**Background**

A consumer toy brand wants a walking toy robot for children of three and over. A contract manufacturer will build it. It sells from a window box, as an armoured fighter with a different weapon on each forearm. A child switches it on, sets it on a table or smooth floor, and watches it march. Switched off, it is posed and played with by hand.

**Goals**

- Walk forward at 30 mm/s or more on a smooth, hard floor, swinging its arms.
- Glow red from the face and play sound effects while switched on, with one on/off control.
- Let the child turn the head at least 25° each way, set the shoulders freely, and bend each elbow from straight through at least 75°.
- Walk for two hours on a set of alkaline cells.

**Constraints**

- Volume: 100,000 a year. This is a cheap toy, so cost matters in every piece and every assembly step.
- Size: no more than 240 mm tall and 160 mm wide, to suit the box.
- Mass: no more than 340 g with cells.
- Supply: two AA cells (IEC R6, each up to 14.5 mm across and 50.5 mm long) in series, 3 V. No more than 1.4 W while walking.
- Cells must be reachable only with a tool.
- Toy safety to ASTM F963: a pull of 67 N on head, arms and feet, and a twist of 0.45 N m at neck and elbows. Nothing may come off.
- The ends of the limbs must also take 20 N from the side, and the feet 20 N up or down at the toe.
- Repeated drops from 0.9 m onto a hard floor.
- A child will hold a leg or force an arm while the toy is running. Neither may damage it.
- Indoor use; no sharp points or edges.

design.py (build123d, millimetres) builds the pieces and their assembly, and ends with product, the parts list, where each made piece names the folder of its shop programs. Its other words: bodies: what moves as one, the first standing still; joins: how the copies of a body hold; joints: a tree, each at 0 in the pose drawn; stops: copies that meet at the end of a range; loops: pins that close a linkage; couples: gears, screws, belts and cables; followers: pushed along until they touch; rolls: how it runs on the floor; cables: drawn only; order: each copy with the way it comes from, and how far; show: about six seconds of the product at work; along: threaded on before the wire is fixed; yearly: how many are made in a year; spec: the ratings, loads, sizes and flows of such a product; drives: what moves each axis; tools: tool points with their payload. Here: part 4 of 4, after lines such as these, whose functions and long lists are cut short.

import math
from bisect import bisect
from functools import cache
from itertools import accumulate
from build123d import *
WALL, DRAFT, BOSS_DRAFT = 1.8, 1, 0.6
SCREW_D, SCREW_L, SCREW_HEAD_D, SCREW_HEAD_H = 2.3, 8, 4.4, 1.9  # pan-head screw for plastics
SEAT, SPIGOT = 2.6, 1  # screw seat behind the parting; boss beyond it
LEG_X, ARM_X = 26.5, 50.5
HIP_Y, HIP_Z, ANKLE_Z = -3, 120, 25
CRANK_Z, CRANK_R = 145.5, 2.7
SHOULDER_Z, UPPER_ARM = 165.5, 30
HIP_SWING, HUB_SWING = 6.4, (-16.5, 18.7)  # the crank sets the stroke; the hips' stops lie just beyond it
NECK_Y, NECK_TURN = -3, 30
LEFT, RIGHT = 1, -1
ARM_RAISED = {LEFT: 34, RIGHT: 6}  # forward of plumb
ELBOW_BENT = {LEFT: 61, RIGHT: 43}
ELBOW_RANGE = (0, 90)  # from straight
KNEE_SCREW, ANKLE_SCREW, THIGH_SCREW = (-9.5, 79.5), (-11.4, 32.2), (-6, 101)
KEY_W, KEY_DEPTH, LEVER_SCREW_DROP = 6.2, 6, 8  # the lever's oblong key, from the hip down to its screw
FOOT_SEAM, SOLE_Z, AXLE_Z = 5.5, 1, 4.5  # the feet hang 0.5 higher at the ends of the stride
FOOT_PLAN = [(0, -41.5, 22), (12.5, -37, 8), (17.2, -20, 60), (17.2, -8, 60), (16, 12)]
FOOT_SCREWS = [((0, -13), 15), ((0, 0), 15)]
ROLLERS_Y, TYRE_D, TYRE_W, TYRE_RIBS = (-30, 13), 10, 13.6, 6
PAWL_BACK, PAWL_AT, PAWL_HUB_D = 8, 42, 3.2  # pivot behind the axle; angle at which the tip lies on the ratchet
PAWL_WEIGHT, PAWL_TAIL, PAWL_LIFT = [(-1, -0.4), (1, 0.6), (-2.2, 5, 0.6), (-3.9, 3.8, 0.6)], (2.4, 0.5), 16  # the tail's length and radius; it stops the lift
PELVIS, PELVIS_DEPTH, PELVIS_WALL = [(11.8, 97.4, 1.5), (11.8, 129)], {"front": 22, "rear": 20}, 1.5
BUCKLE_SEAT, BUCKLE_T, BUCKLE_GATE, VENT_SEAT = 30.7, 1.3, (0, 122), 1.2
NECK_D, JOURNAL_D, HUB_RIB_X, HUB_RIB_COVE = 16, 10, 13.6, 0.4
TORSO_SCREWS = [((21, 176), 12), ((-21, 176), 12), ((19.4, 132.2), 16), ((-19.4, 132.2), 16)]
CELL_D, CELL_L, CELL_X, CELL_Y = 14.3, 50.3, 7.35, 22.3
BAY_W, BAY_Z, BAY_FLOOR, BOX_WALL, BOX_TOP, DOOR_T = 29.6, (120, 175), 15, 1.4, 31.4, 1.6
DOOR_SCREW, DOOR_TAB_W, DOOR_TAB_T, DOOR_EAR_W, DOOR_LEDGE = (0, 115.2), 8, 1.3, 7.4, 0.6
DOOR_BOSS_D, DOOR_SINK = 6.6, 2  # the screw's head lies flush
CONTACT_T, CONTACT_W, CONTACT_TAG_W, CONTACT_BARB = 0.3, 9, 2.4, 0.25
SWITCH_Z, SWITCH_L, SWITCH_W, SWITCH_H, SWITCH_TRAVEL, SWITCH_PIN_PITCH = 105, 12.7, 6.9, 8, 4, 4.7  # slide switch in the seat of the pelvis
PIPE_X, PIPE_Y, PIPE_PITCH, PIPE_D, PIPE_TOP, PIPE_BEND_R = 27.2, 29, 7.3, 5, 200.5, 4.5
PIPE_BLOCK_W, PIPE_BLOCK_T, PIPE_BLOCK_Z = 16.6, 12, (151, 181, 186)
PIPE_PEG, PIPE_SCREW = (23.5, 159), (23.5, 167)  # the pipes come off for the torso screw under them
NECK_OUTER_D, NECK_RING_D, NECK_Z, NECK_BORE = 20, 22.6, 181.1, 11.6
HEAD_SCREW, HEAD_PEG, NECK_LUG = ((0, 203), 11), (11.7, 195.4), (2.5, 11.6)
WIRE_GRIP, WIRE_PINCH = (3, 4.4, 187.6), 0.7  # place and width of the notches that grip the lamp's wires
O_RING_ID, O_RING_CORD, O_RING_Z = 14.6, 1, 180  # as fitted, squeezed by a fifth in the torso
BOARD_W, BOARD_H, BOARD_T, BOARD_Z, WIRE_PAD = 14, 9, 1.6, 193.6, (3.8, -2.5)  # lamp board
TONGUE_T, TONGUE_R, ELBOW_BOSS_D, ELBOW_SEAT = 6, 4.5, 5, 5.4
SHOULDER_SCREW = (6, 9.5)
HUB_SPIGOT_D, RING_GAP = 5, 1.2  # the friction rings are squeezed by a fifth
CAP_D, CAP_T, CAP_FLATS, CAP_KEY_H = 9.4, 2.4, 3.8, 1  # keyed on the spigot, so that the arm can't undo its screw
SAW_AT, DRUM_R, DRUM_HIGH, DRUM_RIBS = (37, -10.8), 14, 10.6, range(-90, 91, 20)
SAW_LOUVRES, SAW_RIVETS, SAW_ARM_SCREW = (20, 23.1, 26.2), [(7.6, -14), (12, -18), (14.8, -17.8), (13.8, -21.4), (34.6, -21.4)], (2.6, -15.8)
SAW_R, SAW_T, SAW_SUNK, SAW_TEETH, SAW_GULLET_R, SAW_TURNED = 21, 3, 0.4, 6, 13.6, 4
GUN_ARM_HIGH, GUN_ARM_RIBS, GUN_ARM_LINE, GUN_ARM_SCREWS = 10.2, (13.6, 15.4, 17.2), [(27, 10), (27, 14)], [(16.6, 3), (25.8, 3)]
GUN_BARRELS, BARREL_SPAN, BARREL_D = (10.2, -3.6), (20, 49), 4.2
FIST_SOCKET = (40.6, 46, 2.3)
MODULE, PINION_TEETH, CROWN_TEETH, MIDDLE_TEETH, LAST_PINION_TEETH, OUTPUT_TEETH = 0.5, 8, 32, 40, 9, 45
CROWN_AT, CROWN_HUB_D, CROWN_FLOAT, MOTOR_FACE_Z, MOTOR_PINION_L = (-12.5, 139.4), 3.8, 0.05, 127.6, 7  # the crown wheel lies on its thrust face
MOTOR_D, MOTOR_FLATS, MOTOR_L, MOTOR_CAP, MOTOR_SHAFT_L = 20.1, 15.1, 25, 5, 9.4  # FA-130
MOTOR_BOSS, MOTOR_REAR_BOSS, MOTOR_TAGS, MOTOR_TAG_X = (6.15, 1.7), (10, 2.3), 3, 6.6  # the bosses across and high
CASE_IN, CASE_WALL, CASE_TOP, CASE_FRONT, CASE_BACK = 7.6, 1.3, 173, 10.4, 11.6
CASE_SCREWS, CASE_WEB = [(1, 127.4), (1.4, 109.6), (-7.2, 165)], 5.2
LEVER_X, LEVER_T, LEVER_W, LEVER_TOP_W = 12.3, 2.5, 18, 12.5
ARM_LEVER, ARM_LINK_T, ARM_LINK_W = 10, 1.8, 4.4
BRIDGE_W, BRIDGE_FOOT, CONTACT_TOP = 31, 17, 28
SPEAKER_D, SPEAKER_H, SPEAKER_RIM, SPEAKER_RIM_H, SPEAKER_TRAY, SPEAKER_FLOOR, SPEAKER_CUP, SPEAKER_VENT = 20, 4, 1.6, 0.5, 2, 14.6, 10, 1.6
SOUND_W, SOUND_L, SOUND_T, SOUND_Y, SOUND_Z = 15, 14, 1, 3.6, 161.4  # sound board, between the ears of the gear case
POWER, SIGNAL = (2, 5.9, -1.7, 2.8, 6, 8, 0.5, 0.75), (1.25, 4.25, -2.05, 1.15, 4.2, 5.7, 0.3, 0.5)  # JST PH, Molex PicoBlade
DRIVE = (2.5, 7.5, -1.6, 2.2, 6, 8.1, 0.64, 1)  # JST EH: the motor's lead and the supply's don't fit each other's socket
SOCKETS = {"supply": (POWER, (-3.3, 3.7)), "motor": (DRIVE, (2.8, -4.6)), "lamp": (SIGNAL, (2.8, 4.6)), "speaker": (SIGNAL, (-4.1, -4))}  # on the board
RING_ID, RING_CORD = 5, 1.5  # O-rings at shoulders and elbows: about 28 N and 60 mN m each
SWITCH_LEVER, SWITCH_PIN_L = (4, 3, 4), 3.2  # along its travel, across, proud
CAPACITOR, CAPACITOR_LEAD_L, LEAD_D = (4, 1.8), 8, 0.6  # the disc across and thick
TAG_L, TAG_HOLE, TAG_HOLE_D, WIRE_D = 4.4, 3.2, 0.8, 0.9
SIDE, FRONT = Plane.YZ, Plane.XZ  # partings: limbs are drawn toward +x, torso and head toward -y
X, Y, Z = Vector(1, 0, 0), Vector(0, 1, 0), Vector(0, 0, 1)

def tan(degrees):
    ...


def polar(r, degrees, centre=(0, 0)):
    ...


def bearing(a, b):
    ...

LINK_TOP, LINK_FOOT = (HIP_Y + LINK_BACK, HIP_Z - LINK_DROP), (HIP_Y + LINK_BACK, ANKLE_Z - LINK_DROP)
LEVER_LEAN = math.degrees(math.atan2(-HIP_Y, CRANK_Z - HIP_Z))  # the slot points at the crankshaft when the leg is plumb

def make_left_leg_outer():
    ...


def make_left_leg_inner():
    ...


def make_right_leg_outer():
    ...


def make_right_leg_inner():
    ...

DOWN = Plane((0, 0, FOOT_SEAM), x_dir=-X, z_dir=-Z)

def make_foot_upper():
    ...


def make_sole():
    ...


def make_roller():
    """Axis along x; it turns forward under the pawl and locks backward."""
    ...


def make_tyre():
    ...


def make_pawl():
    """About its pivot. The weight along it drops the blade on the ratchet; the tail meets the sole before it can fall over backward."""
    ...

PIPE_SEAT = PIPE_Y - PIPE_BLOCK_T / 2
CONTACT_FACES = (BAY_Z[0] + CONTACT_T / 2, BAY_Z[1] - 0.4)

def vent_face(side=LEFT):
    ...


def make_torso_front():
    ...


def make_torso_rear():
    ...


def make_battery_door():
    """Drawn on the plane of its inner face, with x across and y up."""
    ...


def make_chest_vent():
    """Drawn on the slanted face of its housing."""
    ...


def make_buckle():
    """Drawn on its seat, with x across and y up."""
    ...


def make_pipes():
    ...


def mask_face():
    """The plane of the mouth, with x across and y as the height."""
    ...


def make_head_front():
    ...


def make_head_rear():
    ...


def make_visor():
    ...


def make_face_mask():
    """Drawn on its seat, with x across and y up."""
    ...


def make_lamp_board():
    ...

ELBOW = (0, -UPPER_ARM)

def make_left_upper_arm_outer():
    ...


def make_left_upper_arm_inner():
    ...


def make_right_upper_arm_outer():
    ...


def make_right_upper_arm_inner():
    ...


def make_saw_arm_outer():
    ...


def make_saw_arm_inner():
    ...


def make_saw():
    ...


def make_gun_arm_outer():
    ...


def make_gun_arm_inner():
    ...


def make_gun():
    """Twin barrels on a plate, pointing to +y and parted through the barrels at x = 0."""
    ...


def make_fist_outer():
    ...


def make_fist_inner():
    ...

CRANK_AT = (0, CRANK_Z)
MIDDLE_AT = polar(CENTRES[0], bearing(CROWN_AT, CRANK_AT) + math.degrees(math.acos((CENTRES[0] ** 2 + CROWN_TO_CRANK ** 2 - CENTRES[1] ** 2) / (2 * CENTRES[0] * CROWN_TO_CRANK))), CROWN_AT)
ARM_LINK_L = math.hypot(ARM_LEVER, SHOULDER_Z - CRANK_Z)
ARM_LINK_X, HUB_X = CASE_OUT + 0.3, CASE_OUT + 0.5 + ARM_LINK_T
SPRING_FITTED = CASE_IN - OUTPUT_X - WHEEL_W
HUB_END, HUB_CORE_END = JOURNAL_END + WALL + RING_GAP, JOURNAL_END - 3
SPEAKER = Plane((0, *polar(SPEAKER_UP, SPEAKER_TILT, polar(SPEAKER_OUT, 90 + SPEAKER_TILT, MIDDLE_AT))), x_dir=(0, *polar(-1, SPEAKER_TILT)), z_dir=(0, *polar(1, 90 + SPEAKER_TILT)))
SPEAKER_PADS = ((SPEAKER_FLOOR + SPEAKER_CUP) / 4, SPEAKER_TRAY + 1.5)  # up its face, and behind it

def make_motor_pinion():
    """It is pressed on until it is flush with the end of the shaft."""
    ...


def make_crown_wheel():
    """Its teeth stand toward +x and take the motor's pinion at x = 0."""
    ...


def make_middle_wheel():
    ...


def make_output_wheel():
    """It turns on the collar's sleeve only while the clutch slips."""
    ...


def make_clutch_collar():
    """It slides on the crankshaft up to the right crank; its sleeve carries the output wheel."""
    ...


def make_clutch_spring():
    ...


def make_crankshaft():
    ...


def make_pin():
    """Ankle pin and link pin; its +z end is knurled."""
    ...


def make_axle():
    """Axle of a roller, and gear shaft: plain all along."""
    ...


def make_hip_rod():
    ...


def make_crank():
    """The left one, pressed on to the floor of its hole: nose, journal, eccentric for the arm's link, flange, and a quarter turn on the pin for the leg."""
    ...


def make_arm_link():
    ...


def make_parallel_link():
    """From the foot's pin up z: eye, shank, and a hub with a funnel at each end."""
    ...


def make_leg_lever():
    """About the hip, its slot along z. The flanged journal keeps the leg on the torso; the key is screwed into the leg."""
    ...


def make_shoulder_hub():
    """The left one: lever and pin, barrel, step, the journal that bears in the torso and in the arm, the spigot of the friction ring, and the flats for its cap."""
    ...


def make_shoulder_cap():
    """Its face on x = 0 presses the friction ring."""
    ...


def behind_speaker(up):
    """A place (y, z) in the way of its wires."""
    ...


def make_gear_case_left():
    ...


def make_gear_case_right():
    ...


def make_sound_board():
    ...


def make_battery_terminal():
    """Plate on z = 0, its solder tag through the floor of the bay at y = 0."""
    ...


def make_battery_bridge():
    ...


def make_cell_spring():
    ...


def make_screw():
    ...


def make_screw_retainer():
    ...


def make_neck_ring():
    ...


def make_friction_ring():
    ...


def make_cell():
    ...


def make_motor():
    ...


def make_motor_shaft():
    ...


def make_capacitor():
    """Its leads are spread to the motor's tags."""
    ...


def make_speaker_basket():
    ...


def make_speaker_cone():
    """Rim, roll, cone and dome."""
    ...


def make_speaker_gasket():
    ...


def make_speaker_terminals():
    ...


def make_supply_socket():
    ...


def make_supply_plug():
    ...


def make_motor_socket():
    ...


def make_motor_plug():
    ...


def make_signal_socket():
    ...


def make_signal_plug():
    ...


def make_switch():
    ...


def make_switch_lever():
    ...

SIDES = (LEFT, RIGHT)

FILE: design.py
HALF_TURN = {LEFT: Location(), RIGHT: Rot(0, 0, 180)}  # the right crank, links and hub are the left ones turned round


def about(y, z, angle):
    return Pos(0, y, z) * Rot(angle, 0, 0) * Pos(0, -y, -z)


def along_x(x, at, way=1):
    """Puts a piece's z axis along x."""
    return Pos(x, *at) * Rot(0, 90 * way, 0)


def along_y(y, at, way=1):
    return Pos(at[0], y, at[1]) * Rot(-90 * way, 0, 0)


def meshed(at, teeth, other, other_teeth, other_angle):
    """The angle at which a gear's gap faces the tooth of the other."""
    line = bearing(other, at)
    return line + 180 + 180 / teeth + (line - other_angle) * other_teeth / teeth


SWING = {s: LEVER_LEAN - math.degrees(math.atan2(s * CRANK_R - HIP_Y, CRANK_Z - HIP_Z)) for s in SIDES}
LEG = {s: Pos(s * LEG_X, 0, 0) * about(HIP_Y, HIP_Z, SWING[s]) for s in SIDES}
STEP = {s: Vector(0, *polar(HIP_Z - ANKLE_Z, SWING[s] - 90, (0, HIP_Z - ANKLE_Z))) for s in SIDES}
FOOT = {s: Pos(STEP[s] + X * s * LEG_X) for s in SIDES}
LEVER = {s: Pos(0, HIP_Y, HIP_Z) * Rot(SWING[s] - LEVER_LEAN, 0, 0) * HALF_TURN[s] for s in SIDES}
ECCENTRIC_Z = CRANK_Z + CRANK_R
HUB_ANGLE = math.degrees(math.asin((ARM_LINK_L ** 2 - ARM_LEVER ** 2 - (SHOULDER_Z - ECCENTRIC_Z) ** 2) / (2 * ARM_LEVER * (SHOULDER_Z - ECCENTRIC_Z))))
HUB_PIN = polar(ARM_LEVER, HUB_ANGLE, (0, SHOULDER_Z))
ARM = {s: Pos(s * ARM_X, 0, SHOULDER_Z) * Rot(-ARM_RAISED[s], 0, 0) for s in SIDES}
FOREARM = {s: ARM[s] * Pos(0, *ELBOW) * Rot(90 - ELBOW_BENT[s], 0, 0) for s in SIDES}
DRAWN = {s: FOREARM[s] * Rot(0, 0, 180) for s in SIDES}  # as the forearms' outlines are drawn
GUN = DRAWN[RIGHT] * Pos(GUN_ARM_HIGH + BARREL_D / 2 + 0.1, 0, 0)
HEAD = Pos(0, NECK_Y, 0)
HUB = {s: HALF_TURN[s] * Pos(0, 0, SHOULDER_Z) * Rot(HUB_ANGLE, 0, 0) for s in SIDES}
MIDDLE_ANGLE = meshed(MIDDLE_AT, LAST_PINION_TEETH, CRANK_AT, OUTPUT_TEETH, 0)
CROWN_ANGLE = meshed(CROWN_AT, PINION_TEETH, MIDDLE_AT, MIDDLE_TEETH, MIDDLE_ANGLE)
ROTOR_ANGLE = 90 + (180 - CROWN_ANGLE * CROWN_TEETH) / PINION_TEETH
LOUDSPEAKER = SPEAKER.location * Rot(0, 0, -90)  # its terminals on top
SOCKET = {name: Pos(x, SOUND_Y + y, SOUND_Z + SOUND_T) for name, (_, (x, y)) in SOCKETS.items()}
PIPE_WALL = WALL + (PIPE_SCREW[1] + SCREW_HEAD_D / 2 - PIPE_BLOCK_Z[0]) * tan(DRAFT)  # under the head of its screw
MOTOR = Pos(0, CROWN_AT[0], MOTOR_FACE_Z)
SWITCH = along_y(PELVIS_DEPTH["rear"] - PELVIS_WALL - SWITCH_H, (0, SWITCH_Z)) * Rot(0, 0, 180)
BACKWARD = Plane((0, 0, 0), x_dir=-X, z_dir=Y).location  # x across, y up, z to the back
TAG = {s: (s * CELL_X, BAY_FLOOR - TAG_HOLE, BAY_Z[0]) for s in SIDES}  # left is plus
MOTOR_TAG_Z = MOTOR_FACE_Z - MOTOR_L - MOTOR_TAGS + 0.4
ROLLER_SPOTS = [FOOT[s] * Pos(0, y, AXLE_Z) for s in SIDES for y in ROLLERS_Y]

if __name__ == "__main__":
    screw, cell, cell_spring, terminal, vent = make_screw(), make_cell(), make_cell_spring(), make_battery_terminal(), make_chest_vent()
    foot_upper, sole, roller, tyre, pawl = make_foot_upper(), make_sole(), make_roller(), make_tyre(), make_pawl()
    crank, arm_link, hub, lever, link, rod = make_crank(), make_arm_link(), make_shoulder_hub(), make_leg_lever(), make_parallel_link(), make_hip_rod()
    axle, pin, friction_ring, cap = make_axle(), make_pin(), make_friction_ring(), make_shoulder_cap()
    signal_socket, signal_plug = make_signal_socket(), make_signal_plug()
    assembly = Compound(children=[
        Location() * make_torso_front(),  # Torso front-1
        Location() * make_torso_rear(),  # Torso rear-1
        *[vent_face(s).location * vent for s in SIDES],  # Chest vent
        FRONT.offset(BUCKLE_SEAT).location * make_buckle(),  # Buckle-1
        Pos(PIPE_X, PIPE_Y, 0) * make_pipes(),  # Pipes-1
        along_y(PIPE_SEAT + PIPE_WALL, PIPE_SCREW) * screw,  # Pipe screw-1
        Pos(0, BOX_TOP - DOOR_T, 0) * BACKWARD * make_battery_door(),  # Battery door-1
        along_y(BOX_TOP - DOOR_SINK, DOOR_SCREW) * screw,  # Door screw-1
        along_y(BOX_TOP - DOOR_T - DOOR_SINK, DOOR_SCREW, -1) * make_screw_retainer(),  # Screw retainer-1
        *[along_y(SEAT, at) * screw for at, _ in TORSO_SCREWS],  # Torso screw
        *[Pos(s * CELL_X, BAY_FLOOR, CONTACT_FACES[0] - CONTACT_T) * terminal for s in SIDES],  # Battery terminal
        Pos(0, BRIDGE_FOOT, CONTACT_FACES[1]) * make_battery_bridge(),  # Battery bridge-1
        Pos(CELL_X, CELL_Y, CONTACT_FACES[0] + CELL_L) * cell_spring,  # Cell spring-1
        Pos(-CELL_X, CELL_Y, CONTACT_FACES[0]) * cell_spring,  # Cell spring-2
        Pos(CELL_X, CELL_Y, CONTACT_FACES[0] + CELL_L) * Rot(180, 0, 0) * cell,  # Cell-1
        Pos(-CELL_X, CELL_Y, CONTACT_FACES[1] - CELL_L) * cell,  # Cell-2
        SWITCH * make_switch(),  # Switch-1
        SWITCH * make_switch_lever(),  # Switch lever-1
        HEAD * make_head_front(),  # Head front-1
        HEAD * make_head_rear(),  # Head rear-1
        HEAD * make_visor(),  # Visor-1
        HEAD * mask_face().location * make_face_mask(),  # Face mask-1
        HEAD * Pos(0, 0, BOARD_Z) * FRONT.location * make_lamp_board(),  # Lamp board-1
        HEAD * along_y(SEAT, HEAD_SCREW[0]) * screw,  # Head screw-1
        HEAD * Pos(0, 0, O_RING_Z) * make_neck_ring(),  # Neck ring-1
        Location() * make_gear_case_left(),  # Gear case left-1
        Location() * make_gear_case_right(),  # Gear case right-1
        *[along_x(SEAT, at) * screw for at in CASE_SCREWS],  # Case screw
        MOTOR * make_motor(),  # Motor-1
        MOTOR * make_motor_shaft(),  # Motor shaft-1
        Pos(0, CROWN_AT[0] + CAPACITOR_LEAD_L - 0.6, MOTOR_TAG_Z) * Rot(0, 0, 180) * make_capacitor(),  # Capacitor-1
        MOTOR * Pos(0, 0, MOTOR_SHAFT_L - MOTOR_PINION_L) * Rot(0, 0, ROTOR_ANGLE) * Rot(0, -90, 0) * make_motor_pinion(),  # Motor pinion-1
        Pos(0, *CROWN_AT) * Rot(CROWN_ANGLE, 0, 0) * make_crown_wheel(),  # Crown wheel-1
        Pos(0, *MIDDLE_AT) * Rot(MIDDLE_ANGLE, 0, 0) * make_middle_wheel(),  # Middle wheel-1
        Pos(0, *CRANK_AT) * make_output_wheel(),  # Output wheel-1
        Pos(0, *CRANK_AT) * make_clutch_collar(),  # Clutch collar-1
        along_x(CASE_IN - SPRING_FITTED, CRANK_AT) * make_clutch_spring(),  # Clutch spring-1
        Pos(0, *CRANK_AT) * make_crankshaft(),  # Crankshaft-1
        *[along_x(0, at) * axle for at in (CROWN_AT, MIDDLE_AT)],  # Gear shaft
        LOUDSPEAKER * make_speaker_basket(),  # Speaker basket-1
        LOUDSPEAKER * make_speaker_cone(),  # Speaker cone-1
        LOUDSPEAKER * make_speaker_gasket(),  # Speaker gasket-1
        LOUDSPEAKER * make_speaker_terminals(),  # Speaker terminals-1
        Pos(0, SOUND_Y, SOUND_Z) * make_sound_board(),  # Sound board-1
        SOCKET["supply"] * make_supply_socket(),  # Supply socket-1
        SOCKET["supply"] * make_supply_plug(),  # Supply plug-1
        SOCKET["motor"] * make_motor_socket(),  # Motor socket-1
        SOCKET["motor"] * make_motor_plug(),  # Motor plug-1
        SOCKET["lamp"] * signal_socket,  # Lamp socket-1
        SOCKET["lamp"] * signal_plug,  # Lamp plug-1
        SOCKET["speaker"] * signal_socket,  # Speaker socket-1
        SOCKET["speaker"] * signal_plug,  # Speaker plug-1
        *[Pos(0, *CRANK_AT) * HALF_TURN[s] * crank for s in SIDES],  # Crank
        *[HALF_TURN[s] * Pos(0, 0, ECCENTRIC_Z) * Rot(bearing((0, ECCENTRIC_Z), HUB_PIN) - 90, 0, 0) * arm_link for s in SIDES],  # Arm link
        *[HUB[s] * hub for s in SIDES],  # Shoulder hub
        *[HUB[s] * along_x(HUB_END - RING_GAP / 2, (0, 0)) * friction_ring for s in SIDES],  # Friction ring
        *[ARM[s] * along_x(s * (TONGUE_T + RING_GAP) / 2, ELBOW) * friction_ring for s in SIDES],  # Friction ring
        *[HUB[s] * Pos(HUB_END, 0, 0) * cap for s in SIDES],  # Shoulder cap
        *[HUB[s] * along_x(HUB_END + CAP_T, (0, 0)) * screw for s in SIDES],  # Hub screw
        *[along_x(0, at) * rod for at in ((HIP_Y, HIP_Z), LINK_TOP)],  # Hip rod
        *[LEVER[s] * lever for s in SIDES],  # Leg lever
        *[LEVER[s] * along_x(LEVER_X + LEVER_T + KEY_DEPTH + WALL, (0, -LEVER_SCREW_DROP)) * screw for s in SIDES],  # Lever screw
        LEG[LEFT] * make_left_leg_outer(),  # Left leg outer-1
        LEG[LEFT] * make_left_leg_inner(),  # Left leg inner-1
        LEG[RIGHT] * make_right_leg_outer(),  # Right leg outer-1
        LEG[RIGHT] * make_right_leg_inner(),  # Right leg inner-1
        *[LEG[s] * along_x(way * SEAT, at, way) * screw for s in SIDES for at, way in ((KNEE_SCREW, -1), (ANKLE_SCREW, -s), (THIGH_SCREW, -s))],  # Leg screw
        *[FOOT[s] * Pos(0, *LINK_FOOT) * Rot(SWING[s], 0, 0) * link for s in SIDES],  # Parallel link
        *[FOOT[s] * foot_upper for s in SIDES],  # Foot upper
        *[FOOT[s] * sole for s in SIDES],  # Sole
        *[FOOT[s] * DOWN.location * Pos(*at, SEAT) * screw for s in SIDES for at, _ in FOOT_SCREWS],  # Foot screw
        *[FOOT[s] * along_x(0, (HIP_Y, ANKLE_Z), -s) * pin for s in SIDES],  # Ankle pin
        *[FOOT[s] * along_x(0, LINK_FOOT) * pin for s in SIDES],  # Link pin
        *[spot * along_x(0, (0, 0)) * axle for spot in ROLLER_SPOTS],  # Axle
        *[spot * roller for spot in ROLLER_SPOTS],  # Roller
        *[spot * tyre for spot in ROLLER_SPOTS],  # Tyre
        *[spot * Pos(0, PAWL_BACK, 0) * pawl for spot in ROLLER_SPOTS],  # Pawl
        ARM[LEFT] * make_left_upper_arm_outer(),  # Left upper arm outer-1
        ARM[LEFT] * make_left_upper_arm_inner(),  # Left upper arm inner-1
        ARM[RIGHT] * make_right_upper_arm_outer(),  # Right upper arm outer-1
        ARM[RIGHT] * make_right_upper_arm_inner(),  # Right upper arm inner-1
        *[ARM[s] * along_x(-s * seat, at, -s) * screw for s in SIDES for at, seat in ((SHOULDER_SCREW, SEAT), (ELBOW, ELBOW_SEAT))],  # Arm screw
        FOREARM[LEFT] * make_saw_arm_outer(),  # Saw arm outer-1
        FOREARM[LEFT] * make_saw_arm_inner(),  # Saw arm inner-1
        *[DRAWN[LEFT] * along_x(seat, at) * screw for at, seat in ((SAW_ARM_SCREW, SEAT), (SAW_AT, SEAT + 2))],  # Saw arm screw
        DRAWN[LEFT] * Pos(0, *SAW_AT) * Rot(SAW_TURNED, 0, 0) * make_saw(),  # Saw-1
        FOREARM[RIGHT] * make_gun_arm_outer(),  # Gun arm outer-1
        FOREARM[RIGHT] * make_gun_arm_inner(),  # Gun arm inner-1
        *[DRAWN[RIGHT] * along_x(-SEAT, at, -1) * screw for at in GUN_ARM_SCREWS],  # Gun arm screw
        GUN * make_gun(),  # Gun-1
        FOREARM[RIGHT] * make_fist_outer(),  # Fist outer-1
        FOREARM[RIGHT] * make_fist_inner(),  # Fist inner-1
    ])


# ---------------------------------------------------------------- the product
BLUE, SILVER, GREY, NATURAL, BLACK = "#2a6298 plastic", "silver paint", "#7d7876 plastic", "#efece2 plastic", "black plastic"
MADE = {
    ("ABS", BLUE): ["Torso front", "Torso rear", "Pipes", "Battery door", "Head front", "Head rear", "Left leg outer", "Left leg inner", "Right leg outer", "Right leg inner",
                    "Foot upper", "Sole", "Left upper arm outer", "Left upper arm inner", "Right upper arm outer", "Right upper arm inner", "Saw arm outer", "Saw arm inner",
                    "Gun arm outer", "Gun arm inner"],
    ("PC", BLUE): ["Gun"],
    ("ABS", SILVER): ["Chest vent", "Buckle", "Face mask"],
    ("ABS", "#b4b6bc plastic"): ["Saw"],
    ("ABS", GREY): ["Fist outer", "Fist inner"],
    ("ABS", BLACK): ["Gear case left", "Gear case right"],
    ("PC", "#8c1c14 clear plastic"): ["Visor"],
    ("acetal (POM)", NATURAL): ["Motor pinion", "Crown wheel", "Middle wheel", "Output wheel", "Clutch collar", "Crank", "Arm link", "Shoulder hub", "Shoulder cap"],
    ("acetal (POM)", BLACK): ["Leg lever", "Parallel link", "Roller", "Pawl"],
    ("rubber", "black rubber"): ["Tyre"],
    ("bolt steel 23MnB4", "nickel"): ["Crankshaft", "Ankle pin", "Link pin"],
    ("cold-heading steel C10C", "nickel"): ["Axle", "Gear shaft"],
    ("phosphor bronze", "nickel"): ["Battery terminal", "Battery bridge"],
    ("spring steel", "steel"): ["Clutch spring", "Hip rod"],
    ("spring steel", "nickel"): ["Cell spring"],
    ("FR4", "green"): ["Lamp board", "Sound board"],
}
PIECES = {name: {"folder": name.lower().replace(" ", "_"), "material": material, "finish": finish} for (material, finish), names in MADE.items() for name in names}
for name, folder in (("Gear shaft", "axle"), ("Ankle pin", "pin"), ("Link pin", "pin")):
    PIECES[name]["folder"] = folder
PIECES |= {f"{where} screw": {"bought": f"TAPPING {SCREW_D}x{SCREW_L}"} for where in ("Door", "Torso", "Pipe", "Head", "Case", "Hub", "Lever", "Leg", "Foot", "Arm", "Saw arm", "Gun arm")}
MOTOR_NAME, SWITCH_NAME = "small brushed DC motor FA-130, 3 V, 7000 rpm under load, 0.4 A, stall 1.5 A, knurled shaft", "slide switch SPDT, 12.7 x 6.9, 4 mm travel, lever 4"
SPEAKER_NAME = "small loudspeaker 20 x 4, 32 ohm, 0.25 W"
CONNECTORS = {POWER: ("JST PH 2 mm, 2 poles, 2 A", "B2B-PH-K", "PHR-2", 0.1), DRIVE: ("JST EH 2.5 mm, 2 poles, 3 A", "B2B-EH-A", "EHR-2", 0.15),
              SIGNAL: ("Molex PicoBlade 1.25 mm, 2 poles, 1 A", "53047-0210", "51021-0200", 0.04)}
for name, (kind, _) in SOCKETS.items():
    series, header, housing, grams = CONNECTORS[kind]
    PIECES |= {f"{name.title()} {part}": {"bought": f"{part} {number}, {series}", "material": "PA6", "finish": NATURAL, "grams": grams} for part, number in (("socket", header), ("plug", housing))}
PIECES |= {
    "Motor": {"bought": MOTOR_NAME, "material": "steel", "finish": "zinc steel", "grams": 16},
    "Motor shaft": {"bought": MOTOR_NAME, "material": "steel", "finish": "steel", "grams": 0.3},
    "Switch": {"bought": SWITCH_NAME, "material": "zinc steel", "finish": "zinc steel", "grams": 1.54},
    "Switch lever": {"bought": SWITCH_NAME, "material": "pom", "finish": BLACK, "grams": 0.3},
    "Capacitor": {"bought": "ceramic disc capacitor 100 nF 50 V", "material": "ceramic", "finish": "#c8862c paint", "grams": 0.15},
    "Speaker basket": {"bought": SPEAKER_NAME, "material": "zinc steel", "finish": "zinc steel", "grams": 2.4},
    "Speaker cone": {"bought": SPEAKER_NAME, "material": "paper or polyester film", "finish": "black", "grams": 0.08, "flexible": True},
    "Speaker gasket": {"bought": SPEAKER_NAME, "material": "grey board", "finish": "grey", "grams": 0.04},
    "Speaker terminals": {"bought": SPEAKER_NAME, "material": "epoxy board with solder pads", "finish": "green", "grams": 0.01},
    "Neck ring": {"bought": "O-ring 14 x 1 NBR 70", "material": "rubber NBR", "finish": "black rubber", "grams": 0.05},
    "Cell": {"bought": "CELL AA"},  # the buyer fits them; an alkaline one weighs 23 g
    "Friction ring": {"bought": f"ORING {RING_ID}x{RING_CORD}"},
    "Screw retainer": {"bought": "retaining washer for 2.3 screws, 4.4 x 0.4, nylon", "material": "PA6", "finish": NATURAL, "grams": 0.01},
}
NAMED = {LEFT: ("left", 1), RIGHT: ("right", 2)}
ACROSS, UPWARD = [1, 0, 0], [0, 0, 1]


def copies(name, count, of=1):
    """The copies of a piece that belong to the of-th limb."""
    return [f"{name}-{count * (of - 1) + k + 1}" for k in range(count)]


def point(place, *at):
    return list((place * Pos(*at)).position)


def hinge(name, on, moves, at, axis=ACROSS, **more):
    return {"name": name, "type": "hinge", "on": on, "moves": moves, "at": list(at), "axis": axis, **more}


def put(what, way=None, travel=30, **more):
    return {"put": [what] if isinstance(what, str) else what, **({"from": list(way), "travel": travel} if way else {}), **more}


def group(name, *steps):
    return {"group": name, "steps": list(steps)}


bodies = {
    "torso": ["Torso front-1", "Torso rear-1"],
    "head": ["Head front-1", "Head rear-1", "Visor-1", "Face mask-1", "Lamp board-1", "Head screw-1", "Neck ring-1"],
    "switch lever": ["Switch lever-1"],
    "rotor": ["Motor shaft-1", "Motor pinion-1"],
    "crown wheel": ["Crown wheel-1"],
    "middle wheel": ["Middle wheel-1"],
    "crank": ["Crankshaft-1", "Output wheel-1", "Clutch collar-1", "Clutch spring-1", "Crank-1", "Crank-2"],  # the output wheel slips on the collar when a leg is held
    "left forearm": ["Saw arm outer-1", "Saw arm inner-1", *copies("Saw arm screw", 2)],
    "right forearm": ["Gun arm outer-1", "Gun arm inner-1", "Gun-1", "Fist outer-1", "Fist inner-1", *copies("Gun arm screw", 2)],
    "saw": ["Saw-1"],
}
joins = [["Chest vent-1", "Torso front-1", "glue"], ["Chest vent-2", "Torso front-1", "glue"], ["Buckle-1", "Torso front-1", "glue"],
         ["Visor-1", "Head front-1", "glue"], ["Face mask-1", "Head front-1", "glue"], ["Gun-1", "Gun arm outer-1", "glue"], ["Fist outer-1", "Fist inner-1", "glue"],
         ["Capacitor-1", "Motor-1", "solder"], ["Motor pinion-1", "Motor shaft-1", "press"],
         ["Cell spring-1", "Battery bridge-1", "solder"], ["Cell spring-2", "Battery terminal-2", "solder"],
         *([name, "Torso rear-1", "press"] for name in (*copies("Battery terminal", 2), "Battery bridge-1")),  # held by their barbs
         *([f"{name.title()} socket-1", "Sound board-1", "solder"] for name in SOCKETS), *([f"{name.title()} plug-1", f"{name.title()} socket-1", "press"] for name in SOCKETS),
         *([name, "Crankshaft-1", "press"] for name in copies("Crank", 2))]
joints = [
    hinge("crank", "torso", "crank", (0, *CRANK_AT)),
    hinge("middle wheel", "torso", "middle wheel", (0, *MIDDLE_AT)),
    hinge("crown wheel", "torso", "crown wheel", (0, *CROWN_AT)),
    hinge("rotor", "torso", "rotor", (0, CROWN_AT[0], MOTOR_FACE_Z), UPWARD),
    hinge("neck", "torso", "head", (0, NECK_Y, NECK_Z), UPWARD, range=[-NECK_TURN, NECK_TURN], holds_by=["Neck ring-1", "Torso front-1"]),
    {"name": "switch", "type": "slide", "on": "torso", "moves": "switch lever", "at": point(SWITCH, 0, 0, SWITCH_H), "axis": ACROSS, "range": [-SWITCH_TRAVEL, 0],
     "holds_by": ["Switch lever-1", "Switch-1"]},
]
stops = [{"joint": "neck", "at": at, "between": ["Head rear-1", "Torso rear-1"]} for at in (-NECK_TURN, NECK_TURN)]
loops, followers, wheels, limb_steps = [], [], [], []

for s, (side, n) in NAMED.items():
    leg, arm, out, inward = f"{side.title()} leg", f"{side.title()} upper arm", (s, 0, 0), (-s, 0, 0)
    forearm = "Saw arm" if s == LEFT else "Gun arm"
    bodies |= {
        f"{side} leg": [f"{leg} outer-1", f"{leg} inner-1", f"Leg lever-{n}", f"Lever screw-{n}", f"Ankle pin-{n}", *copies("Leg screw", 3, n)],
        f"{side} foot": [f"Foot upper-{n}", f"Sole-{n}", f"Link pin-{n}", *copies("Foot screw", 2, n), *copies("Axle", 2, n)],
        f"{side} parallel link": [f"Parallel link-{n}"],
        f"{side} arm link": [f"Arm link-{n}"],
        f"{side} shoulder hub": [f"Shoulder hub-{n}", f"Friction ring-{n}", f"Shoulder cap-{n}", f"Hub screw-{n}"],
        f"{side} upper arm": [f"{arm} outer-1", f"{arm} inner-1", f"Friction ring-{n + 2}", *copies("Arm screw", 2, n)],
    }
    joins += [[f"Ankle pin-{n}", f"{leg} inner-1", "press"], [f"Link pin-{n}", f"Foot upper-{n}", "press"]]
    stride = [-HIP_SWING - SWING[s], HIP_SWING - SWING[s]]
    elbow = [ELBOW_BENT[s] - end for end in reversed(ELBOW_RANGE)]
    joints += [
        hinge(f"{side} hip", "torso", f"{side} leg", (s * LEG_X, HIP_Y, HIP_Z), range=stride),
        hinge(f"{side} ankle", f"{side} leg", f"{side} foot", point(FOOT[s], 0, HIP_Y, ANKLE_Z), range=[-stride[1], -stride[0]]),
        hinge(f"{side} parallel link", "torso", f"{side} parallel link", (s * LEG_X, *LINK_TOP), range=stride),
        hinge(f"{side} eccentric", "crank", f"{side} arm link", (s * (ARM_LINK_X + ARM_LINK_T / 2), 0, ECCENTRIC_Z)),
        hinge(f"{side} shoulder", "torso", f"{side} shoulder hub", (s * HUB_RIB_X, 0, SHOULDER_Z), range=sorted(s * (end - HUB_ANGLE) for end in HUB_SWING)),
        hinge(f"{side} arm slip", f"{side} shoulder hub", f"{side} upper arm", (s * HUB_END, 0, SHOULDER_Z), holds_by=[f"Friction ring-{n}", f"{arm} inner-1"]),
        hinge(f"{side} elbow", f"{side} upper arm", f"{side} forearm", point(FOREARM[s], 0, 0, 0), range=elbow, holds_by=[f"Friction ring-{n + 2}", f"{forearm} outer-1"]),
    ]
    stops += [{"joint": f"{side} elbow", "at": at, "between": [f"{forearm} {half}-1", f"{arm} {half}-1"]} for at in elbow for half in ("outer", "inner")]
    stops += [{"joint": f"{side} hip", "at": at, "between": [f"Leg lever-{n}", f"Torso {half}-1"]} for at, half in zip(stride, ("rear", "front"))]
    loops += [
        {"between": [f"{side} leg", "crank"], "type": "slot", "at": [s * (LEVER_X + LEVER_T / 2), s * CRANK_R, CRANK_Z], "axis": ACROSS, "along": [0, *polar(1, 90 + SWING[s] - LEVER_LEAN)]},
        {"between": [f"{side} parallel link", f"{side} foot"], "at": point(FOOT[s], 0, *LINK_FOOT), "axis": ACROSS},
        {"between": [f"{side} arm link", f"{side} shoulder hub"], "at": point(HALF_TURN[s], ARM_LINK_X + ARM_LINK_T / 2, *HUB_PIN), "axis": ACROSS},
    ]
    for k, end in enumerate(("front", "rear"), 2 * n - 1):
        roller, pawl, spot = f"{side} {end} roller", f"{side} {end} pawl", ROLLER_SPOTS[k - 1]
        bodies |= {roller: [f"Roller-{k}", f"Tyre-{k}"], pawl: [f"Pawl-{k}"]}
        joins.append([f"Tyre-{k}", f"Roller-{k}", "press"])  # stretched on by 8%
        joints += [hinge(roller, f"{side} foot", roller, point(spot, 0, 0, 0)),  # its pawl lets it turn forward only
                   hinge(pawl, f"{side} foot", pawl, point(spot, 0, PAWL_BACK, 0), range=[-PAWL_LIFT, 1])]
        stops.append({"joint": pawl, "at": -PAWL_LIFT, "between": [f"Pawl-{k}", f"Sole-{n}"]})
        followers.append({"joint": pawl, "between": [f"Pawl-{k}", f"Roller-{k}"], "toward": 1})
        wheels.append([roller, f"Tyre-{k}"])
        limb_steps.append(group(roller, put(f"Roller-{k}"), put(f"Tyre-{k}", -X), put(f"Axle-{k}", X)))
    knee, *between = copies("Leg screw", 3, n)
    limb_steps += [
        group(f"{side} foot upper", put(f"Foot upper-{n}"), put(f"Parallel link-{n}", Z), put(f"Link pin-{n}", X)),
        group(f"{side} foot", put(f"Sole-{n}"), put(f"@{side} front roller", Z), put(f"@{side} rear roller", Z), *(put(f"Pawl-{k}", Z, turn={"at": point(ROLLER_SPOTS[k - 1], 0, PAWL_BACK, 0), "axis": ACROSS, "angle": 2 - PAWL_LIFT}) for k in (2 * n - 1, 2 * n)),
              put(f"@{side} foot upper", Z), put(copies("Foot screw", 2, n), -Z)),
        group(f"{side} leg", put(f"{leg} inner-1"), put(f"Leg lever-{n}", inward), put(f"Lever screw-{n}", out), put(f"Ankle pin-{n}", out), put(f"@{side} foot", out, 45), put(f"{leg} outer-1", out),
              put(knee, -X), put(between, inward)),
        group(f"{side} shoulder", put(f"Shoulder hub-{n}"), put(f"{arm} inner-1", out), put(f"Friction ring-{n}", out), put(f"Shoulder cap-{n}", out), put(f"Hub screw-{n}", out)),
        group(f"{side} arm", put(f"{arm} outer-1"), put(f"Friction ring-{n + 2}", inward), put(f"@{side} forearm", inward), put(f"@{side} shoulder", inward), put(copies("Arm screw", 2, n), inward)),
        group(f"{side} crank", put(f"Crank-{n}"), *[put("Crankshaft-1", X)] * (s == RIGHT), put(f"Arm link-{n}", inward, 40)),
    ]
joints.append(hinge("saw", "left forearm", "saw", point(DRAWN[LEFT], 0, *SAW_AT), holds_by="hand"))  # it spins freely, and nothing drives it

DOOR_TILT = 15
order = [
    group("left forearm", put("Saw arm outer-1"), put("Saw-1", -X), put("Saw arm inner-1", -X), put(copies("Saw arm screw", 2), -X)),
    group("fist", put("Fist outer-1"), put("Fist inner-1", X)),
    group("right forearm", put("Gun arm outer-1"), put("@fist", X), put("Gun arm inner-1", X), put(copies("Gun arm screw", 2), X), put("Gun-1", -X)),
    *limb_steps,
    group("motor", put(["Motor-1", "Motor shaft-1"]), put("Motor pinion-1", Z), put("Capacitor-1", Y)),
    group("sound board", put("Sound board-1"), put([f"{name.title()} socket-1" for name in SOCKETS], Z)),
    group("works", put("Gear case right-1"), put(copies("Gear shaft", 2), X), put("@right crank", -X, 40), put("Middle wheel-1", X), put("Crown wheel-1", X), put("@motor", X),
          put("Clutch collar-1", X), put("Output wheel-1", X), put("Clutch spring-1", X), put([f"Speaker {part}-1" for part in ("basket", "cone", "gasket", "terminals")], X), put("@sound board", X),
          put("Gear case left-1", X), put(copies("Case screw", 3), X), put(["Motor plug-1", "Speaker plug-1"], Z), put("@left crank", X), put(copies("Hip rod", 2), X, 60),
          put("@left leg", X), put("@right leg", -X), put("@left arm", X), put("@right arm", -X)),
    group("head", put("Head front-1"), put("Visor-1", -Y), put("Face mask-1", -Y), put("Lamp board-1", Y), put("Head rear-1", Y), put("Head screw-1", Y), put("Neck ring-1", -Z)),
    group("bridge", put("Battery bridge-1"), put("Cell spring-1", -Z)),
    group("minus terminal", put("Battery terminal-2"), put("Cell spring-2", Z)),
    group("back", put("Torso rear-1"), put("Battery terminal-1", Y), put("@minus terminal", Y), put("@bridge", Y), put(["Switch-1", "Switch lever-1"], -Y)),
    put("Torso front-1"), put("@works", Y, 100), put("@head", Y, 50), put(["Lamp plug-1", "Supply plug-1"], path=[[0, 0, 5], [0, 30, 0]]),
    put("@back", Y, 50), put(copies("Torso screw", 4), Y), put("Pipes-1", Y), put("Pipe screw-1", Y),
    *(put(f"Chest vent-{n}", vent_face(s).z_dir) for s, (_, n) in NAMED.items()), put("Buckle-1", -Y), put("Cell-1", Y), put("Cell-2", Y), put("Screw retainer-1", Y),
    put("Battery door-1", turn={"at": [0, BOX_TOP, BAY_Z[1] + DOOR_LEDGE], "axis": ACROSS, "angle": DOOR_TILT}, path=[[0, *polar(4, DOOR_TILT - 90)], [0, 30, 0]]), put("Door screw-1", Y),
]


def wire(colour, *stations):
    """Stations are (x, y, z, direction); those over the neck move with the head."""
    return {"d": WIRE_D, "finish": f"{colour} plastic", "through": [["head" if z > NECK_Z else "torso", [x, y, z], list(way)] for x, y, z, way in stations]}


def at_plug(name, pole, way):
    """Where a wire leaves a plug upward, or enters it; pole 1 is plus, on the left."""
    pitch, *_, mated, _, _ = SOCKETS[name][0]
    return (*point(SOCKET[name], pole * pitch / 2, 0, mated), way * Z)


def to_supply(pole):
    """A loop in the waist, which lets the back stand 50 off while it is plugged in, then up behind the gear case."""
    x, y, reach = pole * 0.6 - 5.9, 9.6 + pole * 0.6, 3 - pole * 0.6
    return [(-2, y, 123.6, X), (reach, y, 127.2, Z), (-1, y + 0.6, 130.8, -X), (x, LEAD_Y, 138, Z), (x, LEAD_Y, 170.6, Z), (x + 1.3, 10, 173.7, Vector(0.4, -0.9, 0)), at_plug("supply", pole, -1)]


def from_motor(pole):
    """Under the gear case, up its left rear corner and over its top."""
    x, y = 5.9 + pole * 0.6, 12.1 - pole * 0.5
    across = [(-7.2, -6, MOTOR_TAG_Z, Y), (0, 0, MOTOR_TAG_Z, X)] if pole < 0 else []
    return [(pole * (MOTOR_TAG_X + WIRE_D / 2), CROWN_AT[0], MOTOR_TAG_Z, Y), *across, (8.4 + pole * 0.5, 6, MOTOR_TAG_Z, Y), (9.4, y, 106, Z), (9.4, y, 125, Z), (x, LEAD_Y, 137, Z), (x, LEAD_Y, 169, Z),
            (x, 8, 174, -Y), (x - 0.6, 3, 174, -Y), at_plug("motor", pole, -1)]


def to_lamp(pole):
    """Through the neck, with a bend that takes its turn, and through the grip in the head."""
    return [at_plug("lamp", pole, 1), (1.6 + pole * 0.7, 3, 175, -Y), (pole * 2, -3.6, 179.4, Z), (pole * WIRE_GRIP[0], NECK_Y + WIRE_GRIP[1], WIRE_GRIP[2], Z), (pole * WIRE_PAD[0], NECK_Y, BOARD_Z + WIRE_PAD[1], -Y)]


def to_speaker(pole):
    down = SPEAKER.x_dir
    return [at_plug("speaker", pole, 1), (pole * 0.7 - 2, -5, 172.4, -Y), *((pole * SPEAKER_CUP * 0.1, *behind_speaker(up), down) for up in (11, SPEAKER_PADS[0]))]


LEAD_Y = (CASE_BACK + BAY_FLOOR - BOX_WALL) / 2
PIN_Y = point(SWITCH, 0, 0, -SWITCH_PIN_L / 2)[1]

product = {
    "name": "Battery walking toy robot",
    "yearly": 100000,
    "pieces": PIECES,
    "bodies": bodies,
    "joins": joins,
    "joints": joints,
    "stops": stops,
    "loops": loops,
    "couples": [
        {"follows": "middle wheel", "drive": "crank", "ratio": -OUTPUT_TEETH / LAST_PINION_TEETH, "between": ["Middle wheel-1", "Output wheel-1"]},
        {"follows": "crown wheel", "drive": "middle wheel", "ratio": -MIDDLE_TEETH / PINION_TEETH, "between": ["Crown wheel-1", "Middle wheel-1"]},
        {"follows": "rotor", "drive": "crown wheel", "ratio": -CROWN_TEETH / PINION_TEETH, "between": ["Motor pinion-1", "Crown wheel-1"]},
    ],
    "followers": followers,
    "rolls": {"along": [0, -1, 0], "wheels": wheels},
    "drives": [{"joint": "crank", "by": ["Motor-1", "Motor shaft-1"], "rated": 0.04, "peak": 0.06, "speed": 420}],  # 0.7 mN m x 100 x 0.6, which the clutch holds; it slips at the peak
    "tools": [{"on": "Fist outer-1", "at": point(DRAWN[RIGHT], 0, sum(FIST_SOCKET[:2]) / 2, 2), "payload_kg": 0}, {"on": "Saw-1", "at": point(DRAWN[LEFT], 0, *SAW_AT), "payload_kg": 0}],
    # One rail: 3 V from two AA cells in series, 0.45 A walking and 1.5 A stalled, on 28 AWG wire.
    # Plus terminal > middle pin of the switch, which is the only stop. Its right pin and the minus terminal > supply plug > resettable fuse on the sound board.
    # The board feeds the motor (100 nF across it) and the lamp board (14 mA) by a plug each, and its chip plays the loudspeaker through a transistor (45 mA) by a third.
    # There is no motor driver, sensor or brake. Motor and loudspeaker are plugged in with the gear case; the two sockets left then differ in size.
    # Supply (JST PH, 2 A) and motor (JST EH, 3 A) each have a series of their own, so their leads can't be swapped.
    "cables": [
        wire("red", (*TAG[LEFT][:2], BAY_Z[0] - 0.15, -Z), (7.4, 12.6, 109, -Z), (7.4, 12.4, 104, -Z), (3.6, 10, 100.2, -X), (0, PIN_Y, SWITCH_Z - 0.2, Z)),
        wire("red", (-SWITCH_PIN_PITCH - 0.6, PIN_Y, SWITCH_Z, -X), (-9.3, 11.8, 109, Z), (-9.4, 10.4, 120, Z), *to_supply(1)),
        wire("black", (*TAG[RIGHT][:2], BAY_Z[0] + 0.15, Z), *to_supply(-1)),
        *(wire(colour, *way(pole)) for way in (from_motor, to_lamp, to_speaker) for colour, pole in (("red", 1), ("black", -1))),
    ],
    "order": order,
    "show": [
        {"move": {"neck": -20, "left elbow": 20, "right elbow": 25, "right arm slip": -35, "saw": 360}, "seconds": 1},
        {"move": {"switch": -SWITCH_TRAVEL, "neck": 0}, "seconds": 0.4},
        {"light": True, "seconds": 0.3},
        {"move": {"crank": 1800, "roll": 190}, "seconds": 4.3, "steady": True},  # each foot rolls and stands in turn
    ],
    "spec": {
        "grams": 296, "size": [None, None, 215], "volts": 3, "watts": 1.4,
        "work": [{"drive": "crank", "by": "motor", "out": "left hip", "travel": 12, "newtons": 50, "rated": 40}],
        "loads": [  # a child's pull of 67 N and twist of 0.45 N m (ASTM F963), and 20 N across a limb's end
            {"on": "Head front-1", "newtons": 67, "way": UPWARD, "at": [0, NECK_Y, 200]},
            {"on": "Left upper arm inner-1", "newtons": 67, "way": ACROSS, "at": [ARM_X, 0, SHOULDER_Z]},
            {"on": "Foot upper-1", "newtons": 67, "way": [0, 0, -1], "at": point(FOOT[LEFT], 0, HIP_Y, FOOT_SEAM)},
            {"on": "Foot upper-1", "newtons": 20, "way": ACROSS, "at": point(FOOT[LEFT], 0, HIP_Y, FOOT_SEAM)},
            {"on": "Foot upper-1", "newtons": 20, "way": [0, -1, 0], "at": point(FOOT[LEFT], 0, HIP_Y, FOOT_SEAM)},
            *({"on": "Foot upper-1", "newtons": 20, "way": [0, 0, way], "at": point(FOOT[LEFT], 0, FOOT_PLAN[0][1] + 1, FOOT_SEAM)} for way in (1, -1)),
            *({"on": "Gun-1", "newtons": 20, "way": way, "at": point(GUN, 0, BARREL_SPAN[1], GUN_BARRELS[0])} for way in ([-1, 0, 0], UPWARD)),
            {"on": "Saw arm inner-1", "newtons": 20, "way": ACROSS, "at": point(DRAWN[LEFT], 0, *SAW_AT)},
            *({"joint": joint, "newton_metres": 0.45} for joint in ("neck", "left elbow", "right elbow")),
        ],
    },
}
